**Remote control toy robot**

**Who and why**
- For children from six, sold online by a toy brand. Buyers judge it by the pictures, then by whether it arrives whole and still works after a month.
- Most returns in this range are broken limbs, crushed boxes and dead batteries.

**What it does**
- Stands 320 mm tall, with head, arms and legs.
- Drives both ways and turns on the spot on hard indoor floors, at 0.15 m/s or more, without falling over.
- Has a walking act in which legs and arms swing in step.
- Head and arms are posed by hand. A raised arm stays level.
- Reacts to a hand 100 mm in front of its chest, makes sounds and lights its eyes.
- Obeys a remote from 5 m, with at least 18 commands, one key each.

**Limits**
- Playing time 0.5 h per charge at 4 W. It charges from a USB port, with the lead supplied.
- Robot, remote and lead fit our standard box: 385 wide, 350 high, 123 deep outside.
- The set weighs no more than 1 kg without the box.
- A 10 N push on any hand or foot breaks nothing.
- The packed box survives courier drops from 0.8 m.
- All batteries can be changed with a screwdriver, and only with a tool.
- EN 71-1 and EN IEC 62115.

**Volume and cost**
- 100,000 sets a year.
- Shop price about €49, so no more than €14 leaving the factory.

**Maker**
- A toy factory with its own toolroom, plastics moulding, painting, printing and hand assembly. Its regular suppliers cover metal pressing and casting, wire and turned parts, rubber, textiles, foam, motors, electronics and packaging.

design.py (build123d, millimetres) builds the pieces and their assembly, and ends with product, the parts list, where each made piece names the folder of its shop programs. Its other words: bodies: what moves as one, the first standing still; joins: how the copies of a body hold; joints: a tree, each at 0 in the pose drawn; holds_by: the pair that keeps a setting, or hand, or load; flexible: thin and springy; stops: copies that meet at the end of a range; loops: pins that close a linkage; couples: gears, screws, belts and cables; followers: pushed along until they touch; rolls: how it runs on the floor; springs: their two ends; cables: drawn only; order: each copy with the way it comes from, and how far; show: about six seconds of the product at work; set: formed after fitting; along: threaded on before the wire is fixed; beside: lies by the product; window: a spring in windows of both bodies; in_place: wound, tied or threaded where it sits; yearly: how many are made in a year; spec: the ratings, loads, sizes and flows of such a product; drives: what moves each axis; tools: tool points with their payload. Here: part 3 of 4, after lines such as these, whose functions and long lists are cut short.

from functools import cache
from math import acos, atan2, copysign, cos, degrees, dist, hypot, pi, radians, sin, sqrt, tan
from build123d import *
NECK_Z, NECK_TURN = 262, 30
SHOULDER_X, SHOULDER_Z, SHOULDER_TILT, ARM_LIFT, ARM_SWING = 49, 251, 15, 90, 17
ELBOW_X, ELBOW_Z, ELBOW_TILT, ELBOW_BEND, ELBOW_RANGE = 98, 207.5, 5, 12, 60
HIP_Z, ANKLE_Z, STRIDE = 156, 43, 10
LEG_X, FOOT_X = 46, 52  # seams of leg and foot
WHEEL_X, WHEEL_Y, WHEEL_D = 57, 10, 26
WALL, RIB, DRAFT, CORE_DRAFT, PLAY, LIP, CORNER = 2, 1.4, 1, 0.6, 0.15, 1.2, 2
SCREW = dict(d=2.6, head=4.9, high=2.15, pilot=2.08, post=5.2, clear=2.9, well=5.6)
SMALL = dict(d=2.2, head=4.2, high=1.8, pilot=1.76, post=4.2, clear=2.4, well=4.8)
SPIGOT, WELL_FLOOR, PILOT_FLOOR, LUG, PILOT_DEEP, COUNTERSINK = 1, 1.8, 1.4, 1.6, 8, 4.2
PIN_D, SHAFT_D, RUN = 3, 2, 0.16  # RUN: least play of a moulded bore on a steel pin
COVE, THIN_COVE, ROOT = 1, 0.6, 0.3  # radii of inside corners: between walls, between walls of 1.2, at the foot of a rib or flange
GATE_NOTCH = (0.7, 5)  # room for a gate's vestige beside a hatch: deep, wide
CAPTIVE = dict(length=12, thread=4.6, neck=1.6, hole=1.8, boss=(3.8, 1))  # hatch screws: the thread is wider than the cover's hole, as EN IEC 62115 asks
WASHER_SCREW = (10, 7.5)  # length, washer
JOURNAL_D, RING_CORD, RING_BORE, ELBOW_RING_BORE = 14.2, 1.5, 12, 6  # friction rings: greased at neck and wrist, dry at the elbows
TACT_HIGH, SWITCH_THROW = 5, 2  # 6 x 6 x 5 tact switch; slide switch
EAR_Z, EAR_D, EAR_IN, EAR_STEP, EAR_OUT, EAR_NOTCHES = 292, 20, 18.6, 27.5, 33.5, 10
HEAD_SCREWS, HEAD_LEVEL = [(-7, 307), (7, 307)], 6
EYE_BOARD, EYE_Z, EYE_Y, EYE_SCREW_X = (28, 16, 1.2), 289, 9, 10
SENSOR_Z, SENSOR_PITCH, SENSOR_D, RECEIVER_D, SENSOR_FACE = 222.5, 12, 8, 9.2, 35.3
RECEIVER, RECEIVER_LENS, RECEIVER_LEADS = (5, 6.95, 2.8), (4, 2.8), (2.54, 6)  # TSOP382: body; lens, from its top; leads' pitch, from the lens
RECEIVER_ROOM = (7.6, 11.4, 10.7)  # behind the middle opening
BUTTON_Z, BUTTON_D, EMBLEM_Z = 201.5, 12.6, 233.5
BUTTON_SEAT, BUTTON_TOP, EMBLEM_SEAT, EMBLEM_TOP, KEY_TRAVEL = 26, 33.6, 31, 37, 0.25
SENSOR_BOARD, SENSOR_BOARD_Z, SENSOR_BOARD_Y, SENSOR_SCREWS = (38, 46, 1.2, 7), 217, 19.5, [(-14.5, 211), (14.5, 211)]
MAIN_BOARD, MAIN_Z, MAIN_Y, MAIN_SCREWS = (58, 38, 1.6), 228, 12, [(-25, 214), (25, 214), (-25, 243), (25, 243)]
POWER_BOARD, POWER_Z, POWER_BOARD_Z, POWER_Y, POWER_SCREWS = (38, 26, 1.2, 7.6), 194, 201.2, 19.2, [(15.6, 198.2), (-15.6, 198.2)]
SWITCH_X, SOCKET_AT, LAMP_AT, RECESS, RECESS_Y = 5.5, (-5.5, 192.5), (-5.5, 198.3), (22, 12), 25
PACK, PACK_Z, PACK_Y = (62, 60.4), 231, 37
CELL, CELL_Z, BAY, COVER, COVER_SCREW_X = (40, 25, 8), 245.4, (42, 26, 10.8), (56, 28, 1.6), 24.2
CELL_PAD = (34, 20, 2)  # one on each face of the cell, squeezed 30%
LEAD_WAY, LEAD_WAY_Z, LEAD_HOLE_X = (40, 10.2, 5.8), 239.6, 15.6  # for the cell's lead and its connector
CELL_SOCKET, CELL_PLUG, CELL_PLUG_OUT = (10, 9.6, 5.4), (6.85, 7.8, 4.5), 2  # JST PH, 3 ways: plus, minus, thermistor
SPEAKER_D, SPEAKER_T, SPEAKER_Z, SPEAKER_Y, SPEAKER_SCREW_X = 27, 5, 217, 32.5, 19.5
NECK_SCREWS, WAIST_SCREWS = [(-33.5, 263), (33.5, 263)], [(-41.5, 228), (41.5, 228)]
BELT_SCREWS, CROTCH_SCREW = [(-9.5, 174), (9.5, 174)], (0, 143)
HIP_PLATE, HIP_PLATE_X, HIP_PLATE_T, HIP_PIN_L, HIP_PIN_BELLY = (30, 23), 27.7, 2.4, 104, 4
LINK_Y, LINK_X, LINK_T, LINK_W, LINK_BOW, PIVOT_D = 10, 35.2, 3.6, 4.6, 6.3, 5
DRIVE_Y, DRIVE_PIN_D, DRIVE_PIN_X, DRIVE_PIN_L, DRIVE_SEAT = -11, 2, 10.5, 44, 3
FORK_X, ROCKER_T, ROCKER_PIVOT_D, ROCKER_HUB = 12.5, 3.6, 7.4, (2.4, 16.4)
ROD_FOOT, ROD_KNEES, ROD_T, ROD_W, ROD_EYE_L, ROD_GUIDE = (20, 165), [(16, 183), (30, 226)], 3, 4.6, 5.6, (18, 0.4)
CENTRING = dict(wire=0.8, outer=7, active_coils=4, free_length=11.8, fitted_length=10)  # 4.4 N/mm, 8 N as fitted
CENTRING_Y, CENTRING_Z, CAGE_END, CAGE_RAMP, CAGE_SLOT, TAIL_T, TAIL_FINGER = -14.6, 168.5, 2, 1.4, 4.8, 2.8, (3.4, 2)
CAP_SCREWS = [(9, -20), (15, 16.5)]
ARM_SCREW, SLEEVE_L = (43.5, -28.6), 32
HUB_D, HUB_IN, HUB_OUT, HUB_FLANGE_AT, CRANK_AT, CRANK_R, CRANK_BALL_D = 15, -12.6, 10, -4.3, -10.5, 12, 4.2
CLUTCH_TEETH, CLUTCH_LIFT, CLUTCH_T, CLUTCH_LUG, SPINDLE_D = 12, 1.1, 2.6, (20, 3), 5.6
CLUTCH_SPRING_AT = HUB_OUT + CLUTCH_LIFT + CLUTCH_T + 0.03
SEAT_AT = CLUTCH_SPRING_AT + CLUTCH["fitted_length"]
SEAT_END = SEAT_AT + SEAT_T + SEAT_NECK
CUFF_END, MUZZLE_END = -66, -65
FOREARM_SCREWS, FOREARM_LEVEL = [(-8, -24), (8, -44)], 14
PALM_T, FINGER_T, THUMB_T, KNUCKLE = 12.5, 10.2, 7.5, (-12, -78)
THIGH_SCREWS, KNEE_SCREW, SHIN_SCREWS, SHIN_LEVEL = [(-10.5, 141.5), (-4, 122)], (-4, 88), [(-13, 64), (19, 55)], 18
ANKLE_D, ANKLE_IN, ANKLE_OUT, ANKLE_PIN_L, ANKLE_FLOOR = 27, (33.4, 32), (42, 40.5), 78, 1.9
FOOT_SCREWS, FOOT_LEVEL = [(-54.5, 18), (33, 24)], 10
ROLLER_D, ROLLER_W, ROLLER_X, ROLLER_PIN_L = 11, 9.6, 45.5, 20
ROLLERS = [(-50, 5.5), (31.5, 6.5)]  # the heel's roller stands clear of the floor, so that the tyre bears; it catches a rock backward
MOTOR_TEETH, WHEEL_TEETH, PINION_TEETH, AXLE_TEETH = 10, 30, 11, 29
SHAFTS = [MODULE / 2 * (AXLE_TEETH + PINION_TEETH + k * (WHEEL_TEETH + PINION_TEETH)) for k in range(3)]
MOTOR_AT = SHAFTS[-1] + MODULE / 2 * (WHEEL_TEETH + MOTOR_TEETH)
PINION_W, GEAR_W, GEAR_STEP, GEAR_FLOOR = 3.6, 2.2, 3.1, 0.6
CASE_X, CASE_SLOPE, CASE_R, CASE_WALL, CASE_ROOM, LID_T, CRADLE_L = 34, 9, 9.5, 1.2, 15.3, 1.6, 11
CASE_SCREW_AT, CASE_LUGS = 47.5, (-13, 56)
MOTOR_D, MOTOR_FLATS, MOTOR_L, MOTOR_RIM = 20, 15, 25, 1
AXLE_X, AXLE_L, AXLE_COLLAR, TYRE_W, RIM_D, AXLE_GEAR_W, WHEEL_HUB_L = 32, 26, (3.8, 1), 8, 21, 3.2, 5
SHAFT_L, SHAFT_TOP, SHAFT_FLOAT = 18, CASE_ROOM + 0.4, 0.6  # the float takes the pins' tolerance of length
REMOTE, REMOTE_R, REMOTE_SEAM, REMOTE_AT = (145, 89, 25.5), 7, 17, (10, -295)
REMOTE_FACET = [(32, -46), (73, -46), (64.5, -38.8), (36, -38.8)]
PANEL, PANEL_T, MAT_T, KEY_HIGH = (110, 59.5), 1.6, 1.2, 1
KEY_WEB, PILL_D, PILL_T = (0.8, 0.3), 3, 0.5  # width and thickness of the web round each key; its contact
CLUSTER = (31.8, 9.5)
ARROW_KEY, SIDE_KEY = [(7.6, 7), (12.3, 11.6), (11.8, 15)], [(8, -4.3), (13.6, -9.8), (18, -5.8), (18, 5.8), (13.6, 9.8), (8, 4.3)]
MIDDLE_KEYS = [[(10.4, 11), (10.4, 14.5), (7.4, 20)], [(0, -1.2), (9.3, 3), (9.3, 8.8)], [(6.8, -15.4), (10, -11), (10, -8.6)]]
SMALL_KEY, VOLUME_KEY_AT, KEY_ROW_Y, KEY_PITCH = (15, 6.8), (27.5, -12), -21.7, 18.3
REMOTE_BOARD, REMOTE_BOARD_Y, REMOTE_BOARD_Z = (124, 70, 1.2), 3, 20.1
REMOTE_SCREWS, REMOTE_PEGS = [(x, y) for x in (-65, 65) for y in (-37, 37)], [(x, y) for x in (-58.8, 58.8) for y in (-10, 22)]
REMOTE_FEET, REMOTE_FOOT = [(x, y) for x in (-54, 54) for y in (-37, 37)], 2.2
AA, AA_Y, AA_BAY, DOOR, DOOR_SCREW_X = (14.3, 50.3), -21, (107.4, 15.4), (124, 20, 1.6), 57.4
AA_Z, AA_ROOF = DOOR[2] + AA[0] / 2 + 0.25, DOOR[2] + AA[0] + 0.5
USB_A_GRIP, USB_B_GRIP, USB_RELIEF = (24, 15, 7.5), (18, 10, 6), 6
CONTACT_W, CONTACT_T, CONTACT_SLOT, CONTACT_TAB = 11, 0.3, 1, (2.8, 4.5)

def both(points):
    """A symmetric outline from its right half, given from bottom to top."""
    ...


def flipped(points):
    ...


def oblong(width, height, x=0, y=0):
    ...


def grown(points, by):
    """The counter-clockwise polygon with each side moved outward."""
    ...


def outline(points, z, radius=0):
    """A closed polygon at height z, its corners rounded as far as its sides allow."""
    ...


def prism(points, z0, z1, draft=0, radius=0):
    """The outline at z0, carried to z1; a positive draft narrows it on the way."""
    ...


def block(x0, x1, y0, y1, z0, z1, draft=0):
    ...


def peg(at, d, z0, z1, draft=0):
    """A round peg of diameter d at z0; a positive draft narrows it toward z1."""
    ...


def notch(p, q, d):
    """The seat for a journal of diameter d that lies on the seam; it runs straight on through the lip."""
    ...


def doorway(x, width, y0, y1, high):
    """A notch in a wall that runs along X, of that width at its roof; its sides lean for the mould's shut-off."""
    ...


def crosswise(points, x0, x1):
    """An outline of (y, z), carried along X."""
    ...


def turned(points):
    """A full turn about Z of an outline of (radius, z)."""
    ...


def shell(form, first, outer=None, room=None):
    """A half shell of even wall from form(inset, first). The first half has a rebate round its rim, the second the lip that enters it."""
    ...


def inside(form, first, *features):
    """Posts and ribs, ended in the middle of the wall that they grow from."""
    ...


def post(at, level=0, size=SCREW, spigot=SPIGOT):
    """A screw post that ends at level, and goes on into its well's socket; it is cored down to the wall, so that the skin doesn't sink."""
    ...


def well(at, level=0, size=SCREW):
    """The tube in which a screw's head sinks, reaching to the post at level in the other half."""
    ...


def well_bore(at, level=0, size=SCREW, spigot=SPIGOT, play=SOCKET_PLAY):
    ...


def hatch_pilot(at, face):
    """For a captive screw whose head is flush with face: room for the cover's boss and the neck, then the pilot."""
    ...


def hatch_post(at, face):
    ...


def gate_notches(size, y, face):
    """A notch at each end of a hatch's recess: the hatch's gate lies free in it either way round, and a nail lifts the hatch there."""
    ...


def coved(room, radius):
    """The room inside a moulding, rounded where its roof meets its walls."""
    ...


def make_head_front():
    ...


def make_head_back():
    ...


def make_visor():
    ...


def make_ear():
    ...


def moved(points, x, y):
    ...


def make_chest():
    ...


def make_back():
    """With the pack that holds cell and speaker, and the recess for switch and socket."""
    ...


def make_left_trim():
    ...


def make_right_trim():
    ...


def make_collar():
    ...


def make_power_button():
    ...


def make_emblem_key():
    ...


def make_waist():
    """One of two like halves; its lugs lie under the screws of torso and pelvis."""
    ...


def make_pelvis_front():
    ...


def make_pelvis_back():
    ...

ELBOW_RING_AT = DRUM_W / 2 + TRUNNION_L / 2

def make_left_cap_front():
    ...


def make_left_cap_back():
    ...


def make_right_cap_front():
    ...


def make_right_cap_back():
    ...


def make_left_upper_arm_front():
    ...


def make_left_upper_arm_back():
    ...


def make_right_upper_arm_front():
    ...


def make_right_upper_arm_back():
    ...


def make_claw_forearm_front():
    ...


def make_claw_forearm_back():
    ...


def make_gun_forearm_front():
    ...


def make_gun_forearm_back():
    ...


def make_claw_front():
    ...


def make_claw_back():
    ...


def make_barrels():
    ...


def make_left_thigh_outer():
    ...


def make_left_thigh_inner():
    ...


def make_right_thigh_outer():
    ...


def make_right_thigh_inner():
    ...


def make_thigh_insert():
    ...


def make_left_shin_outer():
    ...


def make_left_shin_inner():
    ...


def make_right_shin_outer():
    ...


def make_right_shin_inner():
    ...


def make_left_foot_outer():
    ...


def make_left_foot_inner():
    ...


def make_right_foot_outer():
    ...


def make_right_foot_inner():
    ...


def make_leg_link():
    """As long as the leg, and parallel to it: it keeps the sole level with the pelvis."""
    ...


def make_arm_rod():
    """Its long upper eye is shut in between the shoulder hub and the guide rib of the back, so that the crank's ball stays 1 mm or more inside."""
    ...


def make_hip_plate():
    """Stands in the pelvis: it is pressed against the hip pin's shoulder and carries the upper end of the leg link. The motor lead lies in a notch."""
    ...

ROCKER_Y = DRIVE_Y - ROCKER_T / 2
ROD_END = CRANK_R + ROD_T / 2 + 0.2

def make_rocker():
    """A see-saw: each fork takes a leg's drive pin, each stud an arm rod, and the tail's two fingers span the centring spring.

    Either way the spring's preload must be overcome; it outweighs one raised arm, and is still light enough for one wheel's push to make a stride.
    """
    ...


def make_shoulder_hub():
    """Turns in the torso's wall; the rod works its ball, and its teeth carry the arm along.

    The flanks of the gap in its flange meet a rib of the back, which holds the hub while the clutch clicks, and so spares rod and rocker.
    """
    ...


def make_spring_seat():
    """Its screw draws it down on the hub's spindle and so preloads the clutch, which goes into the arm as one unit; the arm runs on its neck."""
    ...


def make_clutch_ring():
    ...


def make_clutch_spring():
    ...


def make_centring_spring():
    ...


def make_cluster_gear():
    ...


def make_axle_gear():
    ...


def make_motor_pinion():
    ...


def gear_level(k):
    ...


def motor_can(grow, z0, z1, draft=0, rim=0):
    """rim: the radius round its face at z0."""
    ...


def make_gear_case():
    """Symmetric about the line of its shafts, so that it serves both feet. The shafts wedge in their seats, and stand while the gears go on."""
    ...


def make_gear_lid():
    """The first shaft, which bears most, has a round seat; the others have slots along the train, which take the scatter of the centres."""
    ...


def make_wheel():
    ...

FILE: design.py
def make_tyre():
    """Moulded 3% under the rim's size."""
    r, hole = WHEEL_D / 2, RIM_D / 2 - 0.3
    with BuildPart() as tyre:
        add(turned([(hole + 0.12, 0), (r - 0.6, 0), (r - 0.06, 0.8), (r, TYRE_W / 2), (r - 0.06, TYRE_W - 0.8), (r - 0.6, TYRE_W), (hole, TYRE_W)]))
    return tyre.part


def make_roller():
    r, half, hole = ROLLER_D / 2, ROLLER_W / 2, (SHAFT_D + RUN) / 2
    with BuildPart() as roller:
        add(turned([(hole + 0.1, -half), (2.4, -half), (2.45, -1), (r - 1.55, -1), (r - 1.5, -half + 0.3), (r - 0.08, -half + 0.3), (r, 0),
                    (r - 0.08, half - 0.3), (r - 1.5, half - 0.3), (r - 1.55, 1), (2.45, 1), (2.4, half), (hole, half)]))
    return roller.part


def steel_pin(d, length, collar=None):
    """collar: diameter, from, to."""
    with BuildPart() as pin:
        Cylinder(d / 2, length, align=(Align.CENTER, Align.CENTER, Align.MIN))
        chamfer(pin.edges().filter_by(GeomType.CIRCLE), d / 10)
        if collar:
            add(peg((0, 0), *collar))
    return pin.part


AXLE_STOP = CASE_X + GEAR_FLOOR + AXLE_GEAR_W - AXLE_X
AXLE_STEP, HIP_PIN_STEP = (AXLE_COLLAR[0], AXLE_STOP, AXLE_STOP + AXLE_COLLAR[1]), (HIP_PIN_BELLY, HIP_PIN_L / 2 - HIP_PLATE_X, HIP_PIN_L / 2 + HIP_PLATE_X)


def make_axle():
    """Knurled under the gear, which is pressed against its collar, and under the wheel, which is pressed flush with its end."""
    return steel_pin(PIN_D, AXLE_L, AXLE_STEP)


def make_hip_pin():
    """Hardened; knurled in the two hip plates, which its shoulders set apart."""
    return steel_pin(PIN_D, HIP_PIN_L, HIP_PIN_STEP)


def make_drive_pin():
    """Spring-tempered, the hips' overload guard; knurled in the outer thigh. When both legs are forced the same way it gives 1.8 mm at 45 N
    (4.4 N at the foot; 1250 MPa, where it yields at 1450), and then the hip stops take the load."""
    return steel_pin(DRIVE_PIN_D, DRIVE_PIN_L)


def make_ankle_pin():
    """Hardened; knurled in the foot's inner half."""
    return steel_pin(PIN_D, ANKLE_PIN_L)


# ================================================================ holders and boards
def board(size, holes=()):
    """size: width, height, thickness, and the chamfer of the two lower corners, if it has them."""
    with BuildPart() as plate:
        with BuildSketch() as face:
            Rectangle(*size[:2])
            if size[3:]:
                chamfer(face.vertices().group_by(Axis.Y)[0], size[3])
            fillet(face.vertices(), CORNER)
            with Locations(*holes):
                Circle(SMALL["clear"] / 2, mode=Mode.SUBTRACT)
        extrude(amount=size[2])
    return plate.part


def make_main_board():
    return board(MAIN_BOARD, moved(MAIN_SCREWS, 0, -MAIN_Z))


def make_sensor_board():
    return board(SENSOR_BOARD, moved(SENSOR_SCREWS, 0, -SENSOR_BOARD_Z))


def make_power_board():
    return board(POWER_BOARD, moved(POWER_SCREWS, 0, -POWER_BOARD_Z))


def make_eye_board():
    return board(EYE_BOARD, [(s * EYE_SCREW_X, 0) for s in (1, -1)])


def make_remote_board():
    return board(REMOTE_BOARD, moved(REMOTE_PEGS, 0, -REMOTE_BOARD_Y))


def make_sensor_holder():
    """Three black tubes that keep the emitters' light from the receiver; the middle one stands on the receiver's box."""
    high, screws = SENSOR_FACE - SENSOR_BOARD_Y, moved(SENSOR_SCREWS, 0, -SENSOR_Z)
    with BuildPart() as holder:
        add(prism(both([(screws[1][0] + 3.4, screws[1][1] - 3.4), (screws[1][0] + 3.4, 6)]), 0, LUG, 0, 2))
        room = oblong(*RECEIVER_ROOM[:2], 0, (RECEIVER_ROOM[0] - RECEIVER_ROOM[1]) / 2)
        add(prism(grown(room, 1.1), RECEIVER_ROOM[2] + 1, 0, -CORE_DRAFT, COVE))
        for k in (-1, 0, 1):
            d = SENSOR_D if k else RECEIVER_D
            add(peg((k * SENSOR_PITCH, 0), d - 0.1, high, 0, -CORE_DRAFT))
            add(peg((k * SENSOR_PITCH, 0), d - 2, high, 0, -CORE_DRAFT), mode=Mode.SUBTRACT)
        fillet([e for w in holder.faces().filter_by(Plane.XY).sort_by(Axis.Z)[1].inner_wires() for e in w.edges()], THIN_COVE)
        add([coved(prism(room, RECEIVER_ROOM[2], 0, -CORE_DRAFT, 0.8), THIN_COVE), *[peg(at, SMALL["clear"], 0, LUG) for at in screws]], mode=Mode.SUBTRACT)
    return holder.part


def make_speaker_clamp():
    with BuildPart() as clamp:
        with BuildSketch():
            SlotCenterToCenter(2 * SPEAKER_SCREW_X, 8)
            with GridLocations(2 * SPEAKER_SCREW_X, 0, 2, 1):
                Circle(SMALL["clear"] / 2, mode=Mode.SUBTRACT)
        extrude(amount=LUG)
        add(peg((0, 0), 6, LUG, LUG + 0.3))  # presses on the magnet
    return clamp.part


def hatch(size, screw_x):
    """Its screws are run in through the narrow holes once; then they turn freely on their necks, and stay in the cover."""
    boss_d, boss_l = CAPTIVE["boss"]
    with BuildPart() as cover:
        with BuildSketch():
            RectangleRounded(*size[:2], CORNER)
        extrude(amount=size[2])
        add([peg((s * screw_x, 0), boss_d, 0, -boss_l, DRAFT) for s in (1, -1)])
        with Locations((0, 0, size[2])), GridLocations(2 * screw_x, 0, 2, 1):
            CounterSinkHole(CAPTIVE["hole"] / 2, COUNTERSINK / 2, counter_sink_angle=90)
    return cover.part


def make_cell_cover():
    return hatch(COVER, COVER_SCREW_X)


def make_cell_pad():
    with BuildPart() as pad:
        with BuildSketch():
            RectangleRounded(*CELL_PAD[:2], CORNER)
        extrude(amount=CELL_PAD[2])
    return pad.part


# ================================================================ remote
def remote_keys():
    arrow, keys = both(ARROW_KEY), [both(k) for k in MIDDLE_KEYS]
    for s in (1, -1):
        cluster = [oblong(11.6, 9.6), arrow, [(-x, -y) for x, y in arrow], SIDE_KEY, flipped(SIDE_KEY)]
        keys += [*[moved(k, s * CLUSTER[0], CLUSTER[1]) for k in cluster], oblong(*SMALL_KEY, s * VOLUME_KEY_AT[0], VOLUME_KEY_AT[1])]
    return [*keys, *[oblong(*SMALL_KEY, k * KEY_PITCH, KEY_ROW_Y) for k in range(-2, 3)]]


def key_centre(points):
    return tuple(Face(outline(points, 0)).center())[:2]


@cache
def remote_form(inset, first):
    high = (REMOTE[2] - REMOTE_SEAM if first else REMOTE_SEAM) - inset
    with BuildPart() as form:
        with BuildSketch():
            RectangleRounded(REMOTE[0] - 2 * inset, REMOTE[1] - 2 * inset, REMOTE_R - inset)
        extrude(amount=high, taper=1.5 * DRAFT)
        fillet(form.edges().group_by(Axis.Z)[-1], 3 - inset)
    return form.part


MAT_Z = REMOTE_BOARD_Z + REMOTE_BOARD[2]
EMITTER_WINDOW, EMITTER_Y, EMITTER_HIGH = (6, 3.2), 33, REMOTE_BOARD_Z - REMOTE_SEAM


@cache
def make_remote_top():
    with BuildPart() as top:
        add(shell(remote_form, True))
        add(inside(remote_form, True, *[post(at, -1.5, SMALL) for at in REMOTE_SCREWS], *[peg(at, 4, MAT_Z - REMOTE_SEAM, 9) for at in REMOTE_PEGS]))
        add([peg(at, SMALL["clear"] - 0.15, MAT_Z - REMOTE_SEAM - 2, MAT_Z - REMOTE_SEAM) for at in REMOTE_PEGS])
        add([prism(oblong(*PANEL), 3, 10, 0, 5), notch((0, REMOTE[1] / 2 - 3), (0, REMOTE[1] / 2 + 1), EMITTER_WINDOW[0])], mode=Mode.SUBTRACT)
        add([prism(points, REMOTE[2] - REMOTE_SEAM - 0.5, REMOTE[2] - REMOTE_SEAM + 1, -30) for points in (REMOTE_FACET, flipped(REMOTE_FACET))],
            mode=Mode.SUBTRACT)
    return top.part

@cache
def make_remote_bottom():
    """With the bay for two AA cells in line; a contact slides into the rails at each end, and its tab is folded over the bay's roof."""
    bay, door, floor = oblong(*AA_BAY, 0, AA_Y), oblong(*DOOR[:2], 0, AA_Y), REMOTE_SEAM - AA_ROOF
    end, edge, slot_x = AA_BAY[0] / 2, CONTACT_W / 2 + PLAY, AA_BAY[0] / 2 - CONTACT_SLOT
    rail = [(slot_x - 1.1, edge - 1), (slot_x, edge - 1), (slot_x, edge), (end + 0.5, edge), (end + 0.5, AA_BAY[1] / 2 + 0.5), (slot_x - 1.1, AA_BAY[1] / 2 + 0.5)]
    rails = [moved(points, 0, AA_Y) for half in (rail, flipped(rail)) for points in (half, [(-x, -y) for x, y in half])]
    screws, under_board = [(s * DOOR_SCREW_X, AA_Y) for s in (1, -1)], REMOTE_SEAM - REMOTE_BOARD_Z + 0.05
    with BuildPart() as bottom:
        add(shell(remote_form, False))
        add([prism(grown(bay, RIB), floor - RIB, REMOTE_SEAM - 1, -CORE_DRAFT, 2),
             prism(grown(oblong(DOOR[0] + 2 * GATE_NOTCH[0], DOOR[1], 0, AA_Y), RIB + PLAY), REMOTE_SEAM - DOOR[2] - RIB - 0.2, REMOTE_SEAM - 1, 0, 3)])
        add([hatch_post(at, REMOTE_SEAM) for at in screws])
        add([block(-45, 45, y - 0.5, y + 0.5, under_board, REMOTE_SEAM - 1, -CORE_DRAFT) for y in (AA_Y, 0, 19)])  # they bear the board under the keys
        add(inside(remote_form, False, *[well(at, -1.5, SMALL) for at in REMOTE_SCREWS]))
        add([peg(at, 5, REMOTE_SEAM, REMOTE_SEAM + REMOTE_FOOT, 10) for at in REMOTE_FEET])
        add([prism(bay, floor, REMOTE_SEAM, -CORE_DRAFT, 0.6), prism(grown(door, PLAY), REMOTE_SEAM - DOOR[2], REMOTE_SEAM + 1, 0, 2)], mode=Mode.SUBTRACT)
        add(gate_notches(DOOR, AA_Y, REMOTE_SEAM), mode=Mode.SUBTRACT)
        add([*[well_bore(at, -1.5, SMALL) for at in REMOTE_SCREWS], *[hatch_pilot(at, REMOTE_SEAM) for at in screws]], mode=Mode.SUBTRACT)
        add([prism(points, floor, REMOTE_SEAM - DOOR[2] - 1, CORE_DRAFT) for points in rails])
        add([prism(oblong(CONTACT_SLOT, CONTACT_TAB[0] + 0.4, s * (end - CONTACT_SLOT / 2), AA_Y), floor - 3, floor) for s in (1, -1)], mode=Mode.SUBTRACT)
        add(doorway(0, EMITTER_WINDOW[0] - 0.4, REMOTE[1] / 2 - 3, REMOTE[1] / 2 + 1, EMITTER_WINDOW[1]), mode=Mode.SUBTRACT)
    return bottom.part


def make_remote_door():
    return hatch(DOOR, DOOR_SCREW_X)


PANEL_FLANGE = REMOTE[2] - WALL - MAT_Z - MAT_T


@cache
def make_remote_panel():
    with BuildPart() as panel:
        add([prism(grown(oblong(*PANEL), 1.3), 0, PANEL_FLANGE, 0, 6), prism(grown(oblong(*PANEL), -0.1), 0, PANEL_FLANGE + PANEL_T, 0, 5)])
        add([prism(grown(k, 0.2), 0, 5, 0, 1.2) for k in remote_keys()], mode=Mode.SUBTRACT)
    return panel.part


@cache
def make_key_mat():
    """Each key hangs in a thin web, clear of the board, and is moulded onto a carbon pill, which bridges two pads."""
    top, underside = MAT_T + PANEL_FLANGE + PANEL_T + KEY_HIGH, MAT_T - KEY_WEB[1]
    with BuildPart() as mat:
        add([prism(grown(oblong(*PANEL), 1.3), 0, MAT_T, 0, 6), *[prism(k, 0, top, 0, 1) for k in remote_keys()]])
        add([prism(grown(k, KEY_WEB[0]), 0, underside, 0, 1 + KEY_WEB[0]) for k in remote_keys()], mode=Mode.SUBTRACT)
    return mat.part


def pill_places():
    return [Pos(*key_centre(k), MAT_T - KEY_WEB[1] - PILL_T) for k in remote_keys()]


# ================================================================ bought parts
def tapping_screw(size, length, flange=0):
    r, head, high = size["d"] / 2, size["head"] / 2, size["high"]
    washer = [(flange / 2, 0), (flange / 2, 0.6), (head, 0.6)] if flange else [(head, 0)]
    with BuildPart() as screw:
        add(turned([(0, -length), (0.2 * r, -length), (r, 1.6 * r - length), (r, 0), *washer, (head, 0.58 * high), (0.67 * head, high), (0, high)]))
        with PolarLocations(0, 2, 0, 180):
            add(block(-0.5 * head, 0.5 * head, -0.25, 0.25, 0.45 * high, high), mode=Mode.SUBTRACT)
    return screw.part


def make_hatch_screw():
    """Countersunk and captive, with a waisted shank and a blunt tip; the top of its head is on z = 0."""
    r, neck, head, length = SMALL["d"] / 2, CAPTIVE["neck"] / 2, 1.9, CAPTIVE["length"]
    with BuildPart() as screw:
        add(turned([(0, -length), (neck, -length), (r, 0.6 - length), (r, CAPTIVE["thread"] - length), (neck, CAPTIVE["thread"] - length),
                    (neck, neck - COUNTERSINK / 2), (head, head - COUNTERSINK / 2), (head, 0), (0, 0)]))
        with PolarLocations(0, 2, 0, 180):
            add(block(-1, 1, -0.25, 0.25, -0.7, 0), mode=Mode.SUBTRACT)
    return screw.part


def make_key_pill():
    with BuildPart() as pill:
        Cylinder(PILL_D / 2, PILL_T, align=(Align.CENTER, Align.CENTER, Align.MIN))
    return pill.part


def o_ring(d):
    with BuildPart() as ring:
        Torus((d + RING_CORD) / 2, RING_CORD / 2)
    return ring.part


def make_motor():
    """130-size can, front face on z = 0."""
    with BuildPart() as can:
        add([motor_can(0, 0, -MOTOR_L, rim=MOTOR_RIM), peg((0, 0), 10, -MOTOR_L - 2, -MOTOR_L), peg((0, 0), 6, 0, 1.6)])
        add(peg((0, 0), SHAFT_D + 0.06, -MOTOR_L, 1.6), mode=Mode.SUBTRACT)
    return can.part


def make_motor_shaft():
    with BuildPart() as shaft:
        add(peg((0, 0), SHAFT_D, 0.1 - MOTOR_L, 9.5))
    return shaft.part


def make_cell():
    with BuildPart() as cell:
        Box(*CELL, align=(Align.CENTER, Align.CENTER, Align.MIN))
        fillet(cell.edges().filter_by(Axis.X), 2)
    return cell.part


def make_cell_socket():
    with BuildPart() as socket:
        Box(*CELL_SOCKET, align=(Align.MIN, Align.CENTER, Align.CENTER))
        Box(CELL_PLUG[0] - CELL_PLUG_OUT, CELL_PLUG[1] + 0.04, CELL_PLUG[2] + 0.04, align=(Align.MIN, Align.CENTER, Align.CENTER), mode=Mode.SUBTRACT)
    return socket.part


def make_cell_plug():
    with BuildPart() as plug:
        with Locations((-CELL_PLUG_OUT, 0)):
            Box(*CELL_PLUG, align=(Align.MIN, Align.CENTER, Align.CENTER))
    return plug.part


OPTIC_TOP = SENSOR_FACE - SENSOR_BOARD_Y - 0.8


def make_speaker():
    with BuildPart() as speaker:
        add(turned([(0, 0), (7, 0), (7, 2), (SPEAKER_D / 2, 3), (SPEAKER_D / 2, SPEAKER_T), (SPEAKER_D / 2 - 1.5, SPEAKER_T), (4, SPEAKER_T - 1.2),
                    (0, SPEAKER_T - 0.8)]))
    return speaker.part


def make_emitter():
    """5 mm diode on its spacer."""
    with BuildPart() as led:
        add([peg((0, 0), 4.6, 0, OPTIC_TOP - 8.6), peg((0, 0), 5.8, OPTIC_TOP - 8.6, OPTIC_TOP - 7.6), peg((0, 0), 5, OPTIC_TOP - 7.6, OPTIC_TOP)])
        fillet(led.edges().sort_by(Axis.Z)[-1], 2.4)
    return led.part


def make_remote_emitter():
    """5 mm diode, its legs bent square to stand on z = 0; it looks along +Y."""
    with BuildPart() as led:
        add(Pos(0, 2.4, EMITTER_HIGH) * Rot(-90, 0, 0) * peg((0, 0), 5.8, 0, 1).fuse(peg((0, 0), 5, 1, 8.6)))
        fillet(led.edges().sort_by(Axis.Y)[-1], 2.4)
        add([crosswise([(-0.25, 0), (0.25, 0), (0.25, EMITTER_HIGH - 0.25), (2.6, EMITTER_HIGH - 0.25), (2.6, EMITTER_HIGH + 0.25),
                        (-0.25, EMITTER_HIGH + 0.25)], x - 0.25, x + 0.25) for x in (-1.27, 1.27)])
    return led.part


def make_receiver():
    """TSOP382, its leads bent square: it lies on its back on a spacer, the lens toward the opening."""
    (w, h, t), (lens, top), (pitch, row), face = RECEIVER, RECEIVER_LENS, RECEIVER_LEADS, RECEIVER_ROOM[2] - 0.2
    with BuildPart() as receiver:
        add(peg((0, 0), lens, face - 1, face + lens / 2))
        fillet(receiver.edges().sort_by(Axis.Z)[-1], lens / 2 - 0.1)
        add([block(-w / 2, w / 2, top - h, top, face - t, face), block(-pitch - 0.8, pitch + 0.8, -row - 1, top, 0, face - t)])
        lead = [(-row - 0.2, face - t), (0.2 - row, face - t), (0.2 - row, face - 1.8), (top - h, face - 1.8), (top - h, face - 1.4), (-row - 0.2, face - 1.4)]
        add([crosswise(lead, k * pitch - 0.25, k * pitch + 0.25) for k in (-1, 0, 1)])
    return receiver.part


def make_tact_switch():
    with BuildPart() as body:
        Box(6, 6, 3.5, align=(Align.CENTER, Align.CENTER, Align.MIN))
        add([peg((0, 0), 3.6, 2, 4), peg((0, 0), 4.6, 2 - KEY_TRAVEL, 2.8)], mode=Mode.SUBTRACT)
    return body.part


def make_tact_plunger():
    with BuildPart() as plunger:
        add([peg((0, 0), 3.5, 2, TACT_HIGH), peg((0, 0), 4.5, 2, 2.78)])
    return plunger.part


def make_slide_switch():
    with BuildPart() as body:
        Box(8.6, 4.4, 4.2, align=(Align.CENTER, Align.CENTER, Align.MIN))
        add([prism(oblong(2.05 + SWITCH_THROW, 2.1), 2, 5), prism(oblong(4.05 + SWITCH_THROW, 3.1), 1.95, 3.55)], mode=Mode.SUBTRACT)
    return body.part


def make_switch_knob():
    with BuildPart() as knob:
        add([prism(oblong(2, 2), 2, 8.6), prism(oblong(4, 3), 2, 3.5)])
    return knob.part


def make_aa_cell():
    with BuildPart() as cell:
        add(turned([(0, 0), (6.75, 0), (AA[0] / 2, 0.5), (AA[0] / 2, AA[1] - 1.7), (6.75, AA[1] - 1.2), (2.55, AA[1] - 1.2), (2.55, AA[1]), (0, AA[1])]))
    return cell.part


def contact(reach, sprung):
    """A plate with two lanced barbs that fill the rails, a solder tab that is folded after fitting, and its button or its conical spring."""
    t, half, roof, (tab_w, tab_l) = CONTACT_T, CONTACT_W / 2, AA_Z - AA_ROOF, CONTACT_TAB
    with BuildPart() as plate:
        add(block(-half, half, roof, half, 0, t))
        add(crosswise([(roof, 0), (roof, t), (roof - RIB, t), (roof - RIB, tab_l), (roof - RIB - t, tab_l), (roof - RIB - t, 0)], -tab_w / 2, tab_w / 2))
        add([crosswise([(1.5, t), (4.5, t), (4.5, CONTACT_SLOT + 0.1)], s * half, s * (half - 0.7)) for s in (1, -1)])
        if sprung:
            add(turned([(4, t), (4.5, t), (2.5, reach), (2, reach)]))
        else:
            add(Solid.make_cone(2.5, 1.6, reach - t, Plane.XY.offset(t)))
    return plate.part


def usb_plug(grip, shell_size, windows=False):
    with BuildPart() as plug:
        Box(*grip, align=(Align.MAX, Align.CENTER, Align.MIN))
        fillet(plug.edges().filter_by(Axis.X), 1.5)
        with Locations((0, 0, grip[2] / 2)):
            Box(*shell_size, align=(Align.MIN, Align.CENTER, Align.CENTER))
        add(Solid.make_cone(2.7, 2, USB_RELIEF, Plane((-grip[0], 0, grip[2] / 2), z_dir=(-1, 0, 0))))
        if windows:
            with Locations((0.55 * shell_size[0], 0, (grip[2] + shell_size[2]) / 2)), GridLocations(0, 6, 1, 2):
                Box(2, 2.5, 0.6, mode=Mode.SUBTRACT)
    return plug.part


# ================================================================ where the pieces stand; side 1 is the robot's left, at +X
SIDES = (1, -1)
FLIP, OVER = Rot(0, 180, 0), Rot(180, 0, 0)
FRONT, BACK = Location(Plane.XZ), Location(Plane.XZ) * FLIP
REMOTE_PLACE = Pos(*REMOTE_AT, REMOTE_FOOT)
REMOTE_TOP, REMOTE_BOTTOM = REMOTE_PLACE * Pos(0, 0, REMOTE_SEAM), REMOTE_PLACE * Pos(0, 0, REMOTE_SEAM) * FLIP
SENSOR_PLACE = FRONT * Pos(0, SENSOR_BOARD_Z, SENSOR_BOARD_Y - SENSOR_BOARD[2])
MAIN_PLACE = FRONT * Pos(0, MAIN_Z, MAIN_Y) * FLIP
POWER_PLACE = BACK * Pos(0, POWER_BOARD_Z, POWER_Y - POWER_BOARD[2])
EYE_PLACE = BACK * Pos(0, EYE_Z, EYE_Y) * FLIP
KEY_PLACES = [FRONT * Pos(0, z, SENSOR_BOARD_Y) for z in (BUTTON_Z, EMBLEM_Z)]
SWITCH_PLACE = BACK * Pos(SWITCH_X, POWER_Z, POWER_Y)
BAY_FLOOR = PACK_Y - COVER[2] - BAY[2]
CELL_Y = BAY_FLOOR + (BAY[2] - CELL[2]) / 2
CONNECTOR_PLACE = BACK * Pos(0, LEAD_WAY_Z, BAY_FLOOR - LEAD_WAY[2] + CELL_SOCKET[2] / 2)
AA_PLACE = REMOTE_PLACE * Pos(0, AA_Y, AA_Z)
PLUS_REACH, MINUS_REACH = 1.4, AA_BAY[0] - 2 * AA[1] - 1.4
LEAD_PLACE = Pos(REMOTE_AT[0] - 115, REMOTE_AT[1])  # the charging lead lies in one loop
USB_A_PLACE, USB_B_PLACE = LEAD_PLACE * Rot(0, 0, 20), LEAD_PLACE * Pos(-6, 26) * Rot(0, 0, 40)


def arm(s):
    return FRONT * Pos(s * SHOULDER_X, SHOULDER_Z)


def cap(s):
    return arm(s) * Rot(0, 0, s * SHOULDER_TILT)


def shoulder(s):
    """Z runs out along the shoulder's axis, X toward the back."""
    return Location(Plane((s * SHOULDER_X, 0, SHOULDER_Z), x_dir=(0, 1, 0), z_dir=(s * cos(radians(SHOULDER_TILT)), 0, sin(radians(SHOULDER_TILT)))))


def elbow(s):
    return FRONT * Pos(s * ELBOW_X, ELBOW_Z) * Rot(0, 0, s * ELBOW_TILT)


def forearm(s):
    return elbow(s) * Rot(-ELBOW_BEND, 0, 0)


def upright(x):
    return Pos(x, 0, 0) * Location(Plane.YZ)


def outboard(s, x, y, z, toward=(0, 1, 0)):
    """Z points away from the robot's middle."""
    return Location(Plane((s * x, y, z), x_dir=toward, z_dir=(s, 0, 0)))


def gearbox(s):
    return outboard(s, CASE_X, WHEEL_Y, WHEEL_D / 2, (0, -cos(radians(CASE_SLOPE)), sin(radians(CASE_SLOPE))))


def motor(s):
    return gearbox(s) * Pos(MOTOR_AT, 0, CASE_ROOM + CASE_WALL) * FLIP


def rod(s):
    return Pos(s * ROD_FOOT[0], CRANK_R + s * ROD_T / 2, ROD_FOOT[1]) * (FRONT if s > 0 else BACK)


def in_wells(place, spots, level=0, spigot=SPIGOT, hand=1):
    """Screws in the wells of the half that stands at place; hand -1 if that half is mirrored."""
    return [place * Pos(hand * x, y, spigot + WELL_FLOOR - level) for x, y in spots]


def inner_wells(s, x, spots, level=0):
    return in_wells(upright(s * x) * (FLIP if s > 0 else Pos()), spots, level, hand=-s)


# The screws of each step of the assembly, by kind.
SCREW_PLACES = {
    "Screw": {"head": in_wells(BACK, HEAD_SCREWS, HEAD_LEVEL), "neck": in_wells(BACK, NECK_SCREWS, 4), "crotch": in_wells(BACK, [CROTCH_SCREW]),
              **{("upper arm", s): in_wells(arm(s) * FLIP, [ARM_SCREW], hand=-s) for s in SIDES},
              **{("forearm", s): in_wells(forearm(s) * FLIP, FOREARM_SCREWS, FOREARM_LEVEL, hand=-1) for s in SIDES},
              **{("thigh", s): inner_wells(s, LEG_X, THIGH_SCREWS) for s in SIDES},
              **{("shin", s): inner_wells(s, LEG_X, [KNEE_SCREW]) + inner_wells(s, LEG_X, SHIN_SCREWS, SHIN_LEVEL) for s in SIDES},
              **{("foot", s): inner_wells(s, FOOT_X, FOOT_SCREWS, FOOT_LEVEL) for s in SIDES},
              **{("gearbox", s): [gearbox(s) * Pos(CASE_LUGS[0], 0, CASE_WALL), gearbox(s) * Pos(CASE_LUGS[1], 0, 0)] for s in SIDES}},
    "Long screw": {"waist": in_wells(BACK, WAIST_SCREWS, -LUG, 0), "belt": in_wells(BACK, BELT_SCREWS, -LUG, 0),
                   **{("cap", s): in_wells(cap(s) * FLIP, CAP_SCREWS, -LUG, 0, -s) for s in SIDES}},
    "Small screw": {"main board": [MAIN_PLACE * Pos(x, z - MAIN_Z, MAIN_BOARD[2]) for x, z in MAIN_SCREWS],
                    "sensor board": [SENSOR_PLACE * Pos(x, z - SENSOR_BOARD_Z) * FLIP for x, z in SENSOR_SCREWS],
                    "eye board": [EYE_PLACE * Pos(s * EYE_SCREW_X, 0, EYE_BOARD[2]) for s in SIDES],
                    "speaker": [BACK * Pos(s * SPEAKER_SCREW_X, SPEAKER_Z + 3, SPEAKER_Y - SPEAKER_T - LUG) * FLIP for s in SIDES],
                    "claw": in_wells(forearm(-1) * FLIP, [KNUCKLE], hand=-1),
                    **{("gear lid", s): [gearbox(s) * Pos(CASE_SCREW_AT, 0, -LID_T) * FLIP] for s in SIDES},
                    "remote": in_wells(REMOTE_BOTTOM, REMOTE_SCREWS, -1.5),
                    "power board": [POWER_PLACE * Pos(x, z - POWER_BOARD_Z) * FLIP for x, z in POWER_SCREWS]},
    "Hatch screw": {"cell cover": [BACK * Pos(s * COVER_SCREW_X, CELL_Z, PACK_Y) for s in SIDES],
                    "door": [REMOTE_BOTTOM * Pos(s * DOOR_SCREW_X, AA_Y, REMOTE_SEAM) for s in SIDES]},
    "Washer-head screw": {**{("link", s): [outboard(s, LINK_X + LINK_T + 0.2, LINK_Y, HIP_Z)] for s in SIDES},
                          **{("hub", s): [shoulder(s) * Pos(0, 0, SEAT_END)] for s in SIDES},
                          "rods": [BACK * Pos(s * ROD_FOOT[0], ROD_FOOT[1], ROD_END) for s in SIDES]}}


def screw_places(kind):
    return [place for places in SCREW_PLACES[kind].values() for place in places]


if __name__ == "__main__":
    screw, long_screw, small_screw = tapping_screw(SCREW, 8), tapping_screw(SCREW, 12), tapping_screw(SMALL, 8)
    washer_screw = tapping_screw(SCREW, *WASHER_SCREW)
    ear, waist, insert, link, hip_plate, arm_rod = make_ear(), make_waist(), make_thigh_insert(), make_leg_link(), make_hip_plate(), make_arm_rod()
    hub, ring, case, lid, cluster = make_shoulder_hub(), make_clutch_ring(), make_gear_case(), make_gear_lid(), make_cluster_gear()
    assembly = Compound(children=[
        FRONT * make_chest(),  # Chest-1
        BACK * make_back(),  # Back-1
        FRONT * make_left_trim(),  # Left trim-1
        FRONT * make_right_trim(),  # Right trim-1
        FRONT * make_collar(),  # Collar-1
        FRONT * Pos(0, BUTTON_Z, BUTTON_SEAT) * make_power_button(),  # Power button-1
        FRONT * Pos(0, EMBLEM_Z, EMBLEM_SEAT) * make_emblem_key(),  # Emblem key-1
        *[place * waist for place in (FRONT, BACK)],  # Waist
        FRONT * make_pelvis_front(),  # Pelvis front-1
        BACK * make_pelvis_back(),  # Pelvis back-1
        FRONT * make_head_front(),  # Head front-1
        BACK * make_head_back(),  # Head back-1
        FRONT * make_visor(),  # Visor-1
        *[outboard(s, EAR_IN, 0, EAR_Z) * ear for s in SIDES],  # Ear
        EYE_PLACE * make_eye_board(),  # Eye board-1
        *[place * o_ring(RING_BORE) for place in (Pos(0, 0, NECK_Z - WALL / 2), forearm(-1) * Pos(0, CUFF_END + WALL / 2) * Rot(90, 0, 0))],  # Friction ring
        FRONT * Pos(0, SENSOR_Z, SENSOR_BOARD_Y) * make_sensor_holder(),  # Sensor holder-1
        SENSOR_PLACE * make_sensor_board(),  # Sensor board-1
        *[FRONT * Pos(s * SENSOR_PITCH, SENSOR_Z, SENSOR_BOARD_Y) * make_emitter() for s in SIDES],  # Infrared emitter
        FRONT * Pos(0, SENSOR_Z, SENSOR_BOARD_Y) * make_receiver(),  # Infrared receiver-1
        *[place * make_tact_switch() for place in KEY_PLACES],  # Tact switch
        *[place * make_tact_plunger() for place in KEY_PLACES],  # Tact plunger
        MAIN_PLACE * make_main_board(),  # Main board-1
        POWER_PLACE * make_power_board(),  # Power board-1
        SWITCH_PLACE * make_slide_switch(),  # Slide switch-1
        SWITCH_PLACE * Pos(SWITCH_THROW / 2, 0) * make_switch_knob(),  # Switch knob-1
        BACK * Pos(0, SPEAKER_Z, SPEAKER_Y - SPEAKER_T) * make_speaker(),  # Speaker-1
        BACK * Pos(0, SPEAKER_Z + 3, SPEAKER_Y - SPEAKER_T - LUG) * make_speaker_clamp(),  # Speaker clamp-1
        BACK * Pos(0, CELL_Z, CELL_Y) * make_cell(),  # Cell-1
        CONNECTOR_PLACE * make_cell_socket(),  # Cell socket-1
        CONNECTOR_PLACE * make_cell_plug(),  # Cell plug-1
        *[BACK * Pos(0, CELL_Z, y) * make_cell_pad() for y in (CELL_Y + CELL[2], CELL_Y - CELL_PAD[2])],  # Cell pad
        BACK * Pos(0, CELL_Z, PACK_Y - COVER[2]) * make_cell_cover(),  # Cell cover-1
        *[shoulder(s) * hub for s in SIDES],  # Shoulder hub
        *[shoulder(s) * Pos(0, 0, CLUTCH_SPRING_AT) * FLIP * ring for s in SIDES],  # Clutch ring
        *[shoulder(s) * Pos(0, 0, CLUTCH_SPRING_AT) * make_clutch_spring() for s in SIDES],  # Clutch spring
        *[shoulder(s) * Pos(0, 0, SEAT_AT) * make_spring_seat() for s in SIDES],  # Spring seat
        cap(1) * make_left_cap_front(),  # Left cap front-1
        cap(1) * FLIP * make_left_cap_back(),  # Left cap back-1
        cap(-1) * make_right_cap_front(),  # Right cap front-1
        cap(-1) * FLIP * make_right_cap_back(),  # Right cap back-1
        arm(1) * make_left_upper_arm_front(),  # Left upper arm front-1
        arm(1) * FLIP * make_left_upper_arm_back(),  # Left upper arm back-1
        arm(-1) * make_right_upper_arm_front(),  # Right upper arm front-1
        arm(-1) * FLIP * make_right_upper_arm_back(),  # Right upper arm back-1
        *[elbow(s) * Pos(t * ELBOW_RING_AT, 0) * Rot(0, 90, 0) * o_ring(ELBOW_RING_BORE) for s in SIDES for t in SIDES],  # Elbow ring
        forearm(1) * make_gun_forearm_front(),  # Gun forearm front-1
        forearm(1) * FLIP * make_gun_forearm_back(),  # Gun forearm back-1
        forearm(1) * Pos(0, MUZZLE_END) * Rot(90, 0, 0) * make_barrels(),  # Barrels-1
        forearm(-1) * make_claw_forearm_front(),  # Claw forearm front-1
        forearm(-1) * FLIP * make_claw_forearm_back(),  # Claw forearm back-1
        forearm(-1) * make_claw_front(),  # Claw front-1
        forearm(-1) * FLIP * make_claw_back(),  # Claw back-1
        Pos(0, ROCKER_Y, HIP_Z) * BACK * make_rocker(),  # Rocker-1
        outboard(1, -CENTRING["fitted_length"] / 2, CENTRING_Y, CENTRING_Z) * make_centring_spring(),  # Centring spring-1
        *[rod(s) * arm_rod for s in SIDES],  # Arm rod
        *[outboard(s, HIP_PLATE_X, 0, HIP_Z) * hip_plate for s in SIDES],  # Hip plate
        outboard(1, -HIP_PIN_L / 2, 0, HIP_Z) * make_hip_pin(),  # Hip pin-1
        *[outboard(s, DRIVE_PIN_X, DRIVE_Y, HIP_Z) * make_drive_pin() for s in SIDES],  # Drive pin
        *[upright(s * (LINK_X + LINK_T / 2) - LINK_T / 2) * Pos(LINK_Y, HIP_Z) * link for s in SIDES],  # Leg link
        upright(LEG_X) * make_left_thigh_outer(),  # Left thigh outer-1
        upright(LEG_X) * FLIP * make_left_thigh_inner(),  # Left thigh inner-1
        upright(-LEG_X) * FLIP * make_right_thigh_outer(),  # Right thigh outer-1
        upright(-LEG_X) * make_right_thigh_inner(),  # Right thigh inner-1
        *[place * insert for place in (upright(LEG_X), upright(-LEG_X) * FLIP)],  # Thigh insert
        upright(LEG_X) * make_left_shin_outer(),  # Left shin outer-1
        upright(LEG_X) * FLIP * make_left_shin_inner(),  # Left shin inner-1
        upright(-LEG_X) * FLIP * make_right_shin_outer(),  # Right shin outer-1
        upright(-LEG_X) * make_right_shin_inner(),  # Right shin inner-1
        upright(FOOT_X) * make_left_foot_outer(),  # Left foot outer-1
        upright(FOOT_X) * FLIP * make_left_foot_inner(),  # Left foot inner-1
        upright(-FOOT_X) * FLIP * make_right_foot_outer(),  # Right foot outer-1
        upright(-FOOT_X) * make_right_foot_inner(),  # Right foot inner-1
        *[outboard(s, FOOT_X - ANKLE_OUT[1] + ANKLE_FLOOR, y, ANKLE_Z) * make_ankle_pin() for s in SIDES for y in (0, LINK_Y)],  # Ankle pin
        *[outboard(s, ROLLER_X, y, z) * make_roller() for s in SIDES for y, z in ROLLERS],  # Roller
        *[outboard(s, ROLLER_X - ROLLER_PIN_L / 2, y, z) * steel_pin(SHAFT_D, ROLLER_PIN_L) for s in SIDES for y, z in ROLLERS],  # Roller pin
        *[gearbox(s) * case for s in SIDES],  # Gear case
        *[gearbox(s) * lid for s in SIDES],  # Gear lid
        *[motor(s) * make_motor() for s in SIDES],  # Motor
        *[motor(s) * make_motor_shaft() for s in SIDES],  # Motor shaft
        *[gearbox(s) * Pos(MOTOR_AT, 0, gear_level(3) + AXLE_GEAR_W) * OVER * Rot(0, 0, 180 / MOTOR_TEETH) * make_motor_pinion() for s in SIDES],  # Motor pinion
        *[gearbox(s) * Pos(x, 0, gear_level(k)) * cluster for s in SIDES for k, x in enumerate(SHAFTS)],  # Cluster gear
        *[gearbox(s) * Pos(x, 0, SHAFT_TOP - SHAFT_L) * steel_pin(SHAFT_D, SHAFT_L) for s in SIDES for x in SHAFTS],  # Gear shaft
        *[gearbox(s) * Pos(0, 0, GEAR_FLOOR + AXLE_GEAR_W) * OVER * make_axle_gear() for s in SIDES],  # Axle gear
        *[outboard(s, AXLE_X, WHEEL_Y, WHEEL_D / 2) * make_axle() for s in SIDES],  # Axle
        *[outboard(s, WHEEL_X + TYRE_W / 2, WHEEL_Y, WHEEL_D / 2) * FLIP * make_wheel() for s in SIDES],  # Wheel
        *[outboard(s, WHEEL_X + TYRE_W / 2, WHEEL_Y, WHEEL_D / 2) * FLIP * make_tyre() for s in SIDES],  # Tyre
        REMOTE_TOP * make_remote_top(),  # Remote top-1
        REMOTE_BOTTOM * make_remote_bottom(),  # Remote bottom-1
        REMOTE_PLACE * Pos(0, 0, MAT_Z + MAT_T) * make_remote_panel(),  # Remote panel-1
        REMOTE_PLACE * Pos(0, 0, MAT_Z) * make_key_mat(),  # Key mat-1
        *[REMOTE_PLACE * Pos(0, 0, MAT_Z) * place * make_key_pill() for place in pill_places()],  # Key pill
        REMOTE_PLACE * Pos(0, REMOTE_BOARD_Y, REMOTE_BOARD_Z) * make_remote_board(),  # Remote board-1
        REMOTE_PLACE * Pos(0, EMITTER_Y, REMOTE_BOARD_Z) * FLIP * make_remote_emitter(),  # Remote emitter-1
        REMOTE_BOTTOM * Pos(0, AA_Y, REMOTE_SEAM - DOOR[2]) * make_remote_door(),  # Remote door-1
        *[AA_PLACE * Pos(MINUS_REACH - AA_BAY[0] / 2 + k * AA[1], 0) * Rot(0, 90, 0) * make_aa_cell() for k in range(2)],  # AA cell
        AA_PLACE * Location(Plane((AA_BAY[0] / 2, 0, 0), x_dir=(0, 1, 0), z_dir=(-1, 0, 0))) * contact(PLUS_REACH, False),  # Plus contact-1
        AA_PLACE * Location(Plane((-AA_BAY[0] / 2, 0, 0), x_dir=(0, -1, 0), z_dir=(1, 0, 0))) * contact(MINUS_REACH + 0.3, True),  # Minus spring-1
        USB_A_PLACE * usb_plug(USB_A_GRIP, (12, 12, 4.5), True),  # USB-A plug-1
        USB_B_PLACE * usb_plug(USB_B_GRIP, (5.6, 6.85, 1.8)),  # Micro-USB plug-1
        *[place * screw for place in screw_places("Screw")],  # Screw
        *[place * long_screw for place in screw_places("Long screw")],  # Long screw
        *[place * small_screw for place in screw_places("Small screw")],  # Small screw
        *[place * make_hatch_screw() for place in screw_places("Hatch screw")],  # Hatch screw
        *[place * washer_screw for place in screw_places("Washer-head screw")],  # Washer-head screw
    ])


# ================================================================ the product
WHITE, GREY, BLUE, BLACK = "#f6f6f8 plastic", "#9a9a9e plastic", "#0d62b4 plastic", "black plastic"
NATURAL = "#eeeadc plastic"
HAND = {1: "left", -1: "right"}
NUMBER = {1: 1, -1: 2}
POLES = ("red", "black")
CELL_WIRES = (*POLES, "white")
FOREARM = {1: "Gun forearm", -1: "Claw forearm"}


def made(material, finish, *names):
    return {n: {"folder": n.lower().replace(" ", "_"), "material": material, "finish": finish} for n in names}


def screws(step):
    """The names of the screws of one step."""
    for kind, steps in SCREW_PLACES.items():
        count = 0
        for name, places in steps.items():
            if name == step:
                return [f"{kind}-{count + k + 1}" for k in range(len(places))]
            count += len(places)


def of(s, *names):
    """That side's copies of pieces that are used once on each side."""
    return [f"{n}-{NUMBER[s]}" for n in names]


def several(s, name, count):
    return [f"{name}-{(NUMBER[s] - 1) * count + k + 1}" for k in range(count)]


def handed(s, *names):
    return [f"{HAND[s].capitalize()} {n}-1" for n in names]


def point(place, *local):
    return [round(v, 3) for v in (place * Pos(*local)).position]


def way(place, *local):
    return [round(v, 5) for v in (place * Pos(*local)).position - place.position]


def hinge(name, on, moves, place, axis, **more):
    return {"name": name, "type": "hinge", "on": on, "moves": moves, "at": point(place, 0, 0, 0), "axis": way(place, *axis), **more}

def put(copies, direction=None, travel=30):
    return {"put": [copies] if isinstance(copies, str) else copies, **({"from": list(direction), "travel": travel} if direction else {})}


def side_bodies(s):
    n = HAND[s]
    return {f"{n} hub": of(s, "Shoulder hub", "Spring seat", "Clutch spring") + screws(("hub", s)),
            f"{n} arm": [*handed(s, "upper arm front", "upper arm back", "cap front", "cap back"), *several(s, "Elbow ring", 2), *screws(("upper arm", s)),
                         *screws(("cap", s))],
            f"{n} clutch": of(s, "Clutch ring"),
            f"{n} forearm": [f"{FOREARM[s]} front-1", f"{FOREARM[s]} back-1", *screws(("forearm", s)), *["Barrels-1"] * (s > 0)],
            f"{n} rod": of(s, "Arm rod"),
            f"{n} leg": [*handed(s, "thigh inner", "thigh outer", "shin inner", "shin outer"), *of(s, "Thigh insert", "Drive pin"), *screws(("thigh", s)),
                         *screws(("shin", s))],
            f"{n} link": of(s, "Leg link"),
            f"{n} foot": [*handed(s, "foot inner", "foot outer"), *of(s, "Gear case", "Gear lid", "Motor"), *several(s, "Gear shaft", 3),
                          *several(s, "Ankle pin", 2), *several(s, "Roller pin", 2), *screws(("foot", s)), *screws(("gearbox", s)), *screws(("gear lid", s))],
            f"{n} wheel": of(s, "Wheel", "Tyre", "Axle", "Axle gear"),
            f"{n} rotor": of(s, "Motor shaft", "Motor pinion"),
            **{f"{n} gear {k + 1}": [gear] for k, gear in enumerate(several(s, "Cluster gear", 3))},
            **{f"{n} {end} roller": [roller] for end, roller in zip(("toe", "heel"), several(s, "Roller", 2))}}


def side_joints(s):
    n, across, lift = HAND[s], (1, 0, 0), (0, 0, -s)
    # The wheels' thrust moves the hips; the spring holds them square, and brings them back whenever both wheels run.
    # "load" stands for both
    # A shoulder is posed from 0 to 90 degrees; its clutch clicks on all round, so that forcing breaks nothing.
    return [hinge(f"{n} hip", "torso", f"{n} leg", Pos(s * (LEG_X - 6), 0, HIP_Z), across, range=[-STRIDE, STRIDE], holds_by="load"),
            hinge(f"{n} ankle", f"{n} leg", f"{n} foot", Pos(s * FOOT_X, 0, ANKLE_Z), across, range=[-STRIDE, STRIDE]),
            hinge(f"{n} link", "torso", f"{n} link", Pos(s * (LINK_X + LINK_T / 2), LINK_Y, HIP_Z), across, range=[-STRIDE, STRIDE]),
            hinge(f"{n} wheel", f"{n} foot", f"{n} wheel", Pos(s * WHEEL_X, WHEEL_Y, WHEEL_D / 2), across),
            hinge(f"{n} rotor", f"{n} foot", f"{n} rotor", motor(s), (0, 0, -s)),
            *[hinge(f"{n} gear {k + 1}", f"{n} foot", f"{n} gear {k + 1}", gearbox(s) * Pos(x, 0, gear_level(k) + PINION_W), (0, 0, s))
              for k, x in enumerate(SHAFTS)],
            *[hinge(f"{n} {end} roller", f"{n} foot", f"{n} {end} roller", Pos(s * ROLLER_X, *at), across) for end, at in zip(("toe", "heel"), ROLLERS)],
            hinge(f"{n} rod", "rocker", f"{n} rod", Pos(s * ROD_FOOT[0], CRANK_R, ROD_FOOT[1]), (0, 1, 0), range=[-12, 12]),
            hinge(f"{n} swing", "torso", f"{n} hub", shoulder(s), lift, range=[-ARM_SWING, ARM_SWING]),
            hinge(f"{n} shoulder", f"{n} hub", f"{n} arm", shoulder(s) * Pos(0, 0, HUB_OUT / 2), lift, holds_by=of(s, "Clutch ring", "Shoulder hub")),
            {"name": f"{n} clutch", "type": "slide", "on": f"{n} arm", "moves": f"{n} clutch", "at": point(shoulder(s), 0, 0, CLUTCH_SPRING_AT),
             "axis": way(shoulder(s), 0, 0, 1), "range": [-0.03, CLUTCH_LIFT + 0.3]},
            hinge(f"{n} elbow", f"{n} arm", f"{n} forearm", elbow(s), (-1, 0, 0), range=[-ELBOW_BEND, ELBOW_RANGE - ELBOW_BEND],
                  holds_by=[several(s, "Elbow ring", 2)[0], f"{FOREARM[s]} front-1"])]


def side_loops(s):
    n = HAND[s]
    return [{"between": [f"{n} link", f"{n} foot"], "at": [s * (LINK_X + LINK_T / 2), LINK_Y, ANKLE_Z], "axis": [1, 0, 0]},
            {"between": ["rocker", f"{n} leg"], "type": "slot", "at": [s * FORK_X, DRIVE_Y, HIP_Z], "axis": [1, 0, 0], "along": [-s * DRIVE_Y, FORK_X, 0]},
            # the crank's ball tilts and slides in the rod's eye
            {"between": [f"{n} rod", f"{n} hub"], "type": "slot", "at": point(shoulder(s), CRANK_R, 0, CRANK_AT), "axis": [1, 0, 0], "along": [0, 1, 0]}]


def side_couples(s):
    n = HAND[s]
    train = list(zip([f"{n} wheel", *[f"{n} gear {k}" for k in (1, 2, 3)], f"{n} rotor"],
                     [*of(s, "Axle gear"), *several(s, "Cluster gear", 3), *of(s, "Motor pinion")]))
    ratios = [AXLE_TEETH / PINION_TEETH, WHEEL_TEETH / PINION_TEETH, WHEEL_TEETH / PINION_TEETH, WHEEL_TEETH / MOTOR_TEETH]
    return [{"follows": fast[0], "drive": slow[0], "ratio": -ratio, "between": [fast[1], slow[1]]} for slow, fast, ratio in zip(train, train[1:], ratios)]


def side_joins(s):
    return [[*of(s, "Motor pinion", "Motor shaft"), "press"], [*of(s, "Axle gear", "Axle"), "press"], [*of(s, "Wheel", "Axle"), "press"],
            [*of(s, "Tyre", "Wheel"), "press"], *[[*of(s, "Drive pin"), half, "press"] for half in handed(s, "thigh outer", "thigh inner")],
            [*of(s, "Thigh insert"), *handed(s, "thigh outer"), "glue"], ["Hip pin-1", *of(s, "Hip plate"), "press"],
            *[[pin, *handed(s, "foot inner"), "press"] for pin in several(s, "Ankle pin", 2)]]


def side_stops(s):
    n = HAND[s]
    return [*[{"joint": f"{n} hip", "at": a, "between": handed(s, "thigh inner") + of(s, "Hip plate")} for a in (-STRIDE, STRIDE)],
            *[{"joint": f"{n} swing", "at": a, "between": [*of(s, "Shoulder hub"), "Back-1"]} for a in (-ARM_SWING, ARM_SWING)],
            *[{"joint": f"{n} elbow", "at": a - ELBOW_BEND, "between": [*handed(s, f"upper arm {half}"), f"{FOREARM[s]} {half}-1"]}
              for a, half in ((0, "front"), (ELBOW_RANGE, "back"))]]


FROM_FRONT, FROM_BACK, FROM_ABOVE, FROM_BELOW = (0, -1, 0), (0, 1, 0), (0, 0, 1), (0, 0, -1)


def leg_steps(s):
    """A leg is built up in its open inner halves: shin and link drop on the ankle pins in view, and the motor's lead is laid in with its plug."""
    n, out, inward = HAND[s], (s, 0, 0), (-s, 0, 0)
    return [{"group": f"{n} axle", "steps": [put(of(s, "Axle")), put(of(s, "Axle gear"), inward, 10)]},
            {"group": f"{n} wheel", "steps": [put(of(s, "Wheel")), put(of(s, "Tyre"), inward, 12)]},
            {"group": f"{n} gearbox", "steps": [put(of(s, "Gear case")), put(of(s, "Motor", "Motor shaft"), out), put(of(s, "Motor pinion"), inward, 20),
                                                put(several(s, "Gear shaft", 3), inward, 20),
                                                *[put(gear, inward, 20) for gear in reversed(several(s, "Cluster gear", 3))], put(f"@{n} axle", inward, 35),
                                                put(of(s, "Gear lid"), inward, 12), put(screws(("gear lid", s)), inward, 12)]},
            {"group": f"{n} thigh", "steps": [put(handed(s, "thigh inner")), put(of(s, "Hip plate"), inward), put(of(s, "Leg link"), out),
                                              put(screws(("link", s)), out)]},
            {"group": f"{n} thigh cover", "steps": [put(handed(s, "thigh outer")), put(of(s, "Drive pin"), inward, 20), put(of(s, "Thigh insert"), out)]},
            {"group": f"{n} leg", "steps": [put(handed(s, "foot inner")), put(several(s, "Ankle pin", 2), out, 45), put(f"@{n} gearbox", out, 65),
                                            put(screws(("gearbox", s)), out, 65), put(f"@{n} wheel", out, 45), put(several(s, "Roller pin", 2), out, 60),
                                            put(several(s, "Roller", 2), out, 55), put(handed(s, "shin inner"), out, 85), put(f"@{n} thigh", out, 75),
                                            put(f"@{n} thigh cover", out, 50), put(screws(("thigh", s)), inward, 40),
                                            put(handed(s, "shin outer"), out, 60), put(screws(("shin", s)), inward, 60),
                                            put(handed(s, "foot outer"), out, 50), put(screws(("foot", s)), inward, 60)]}]
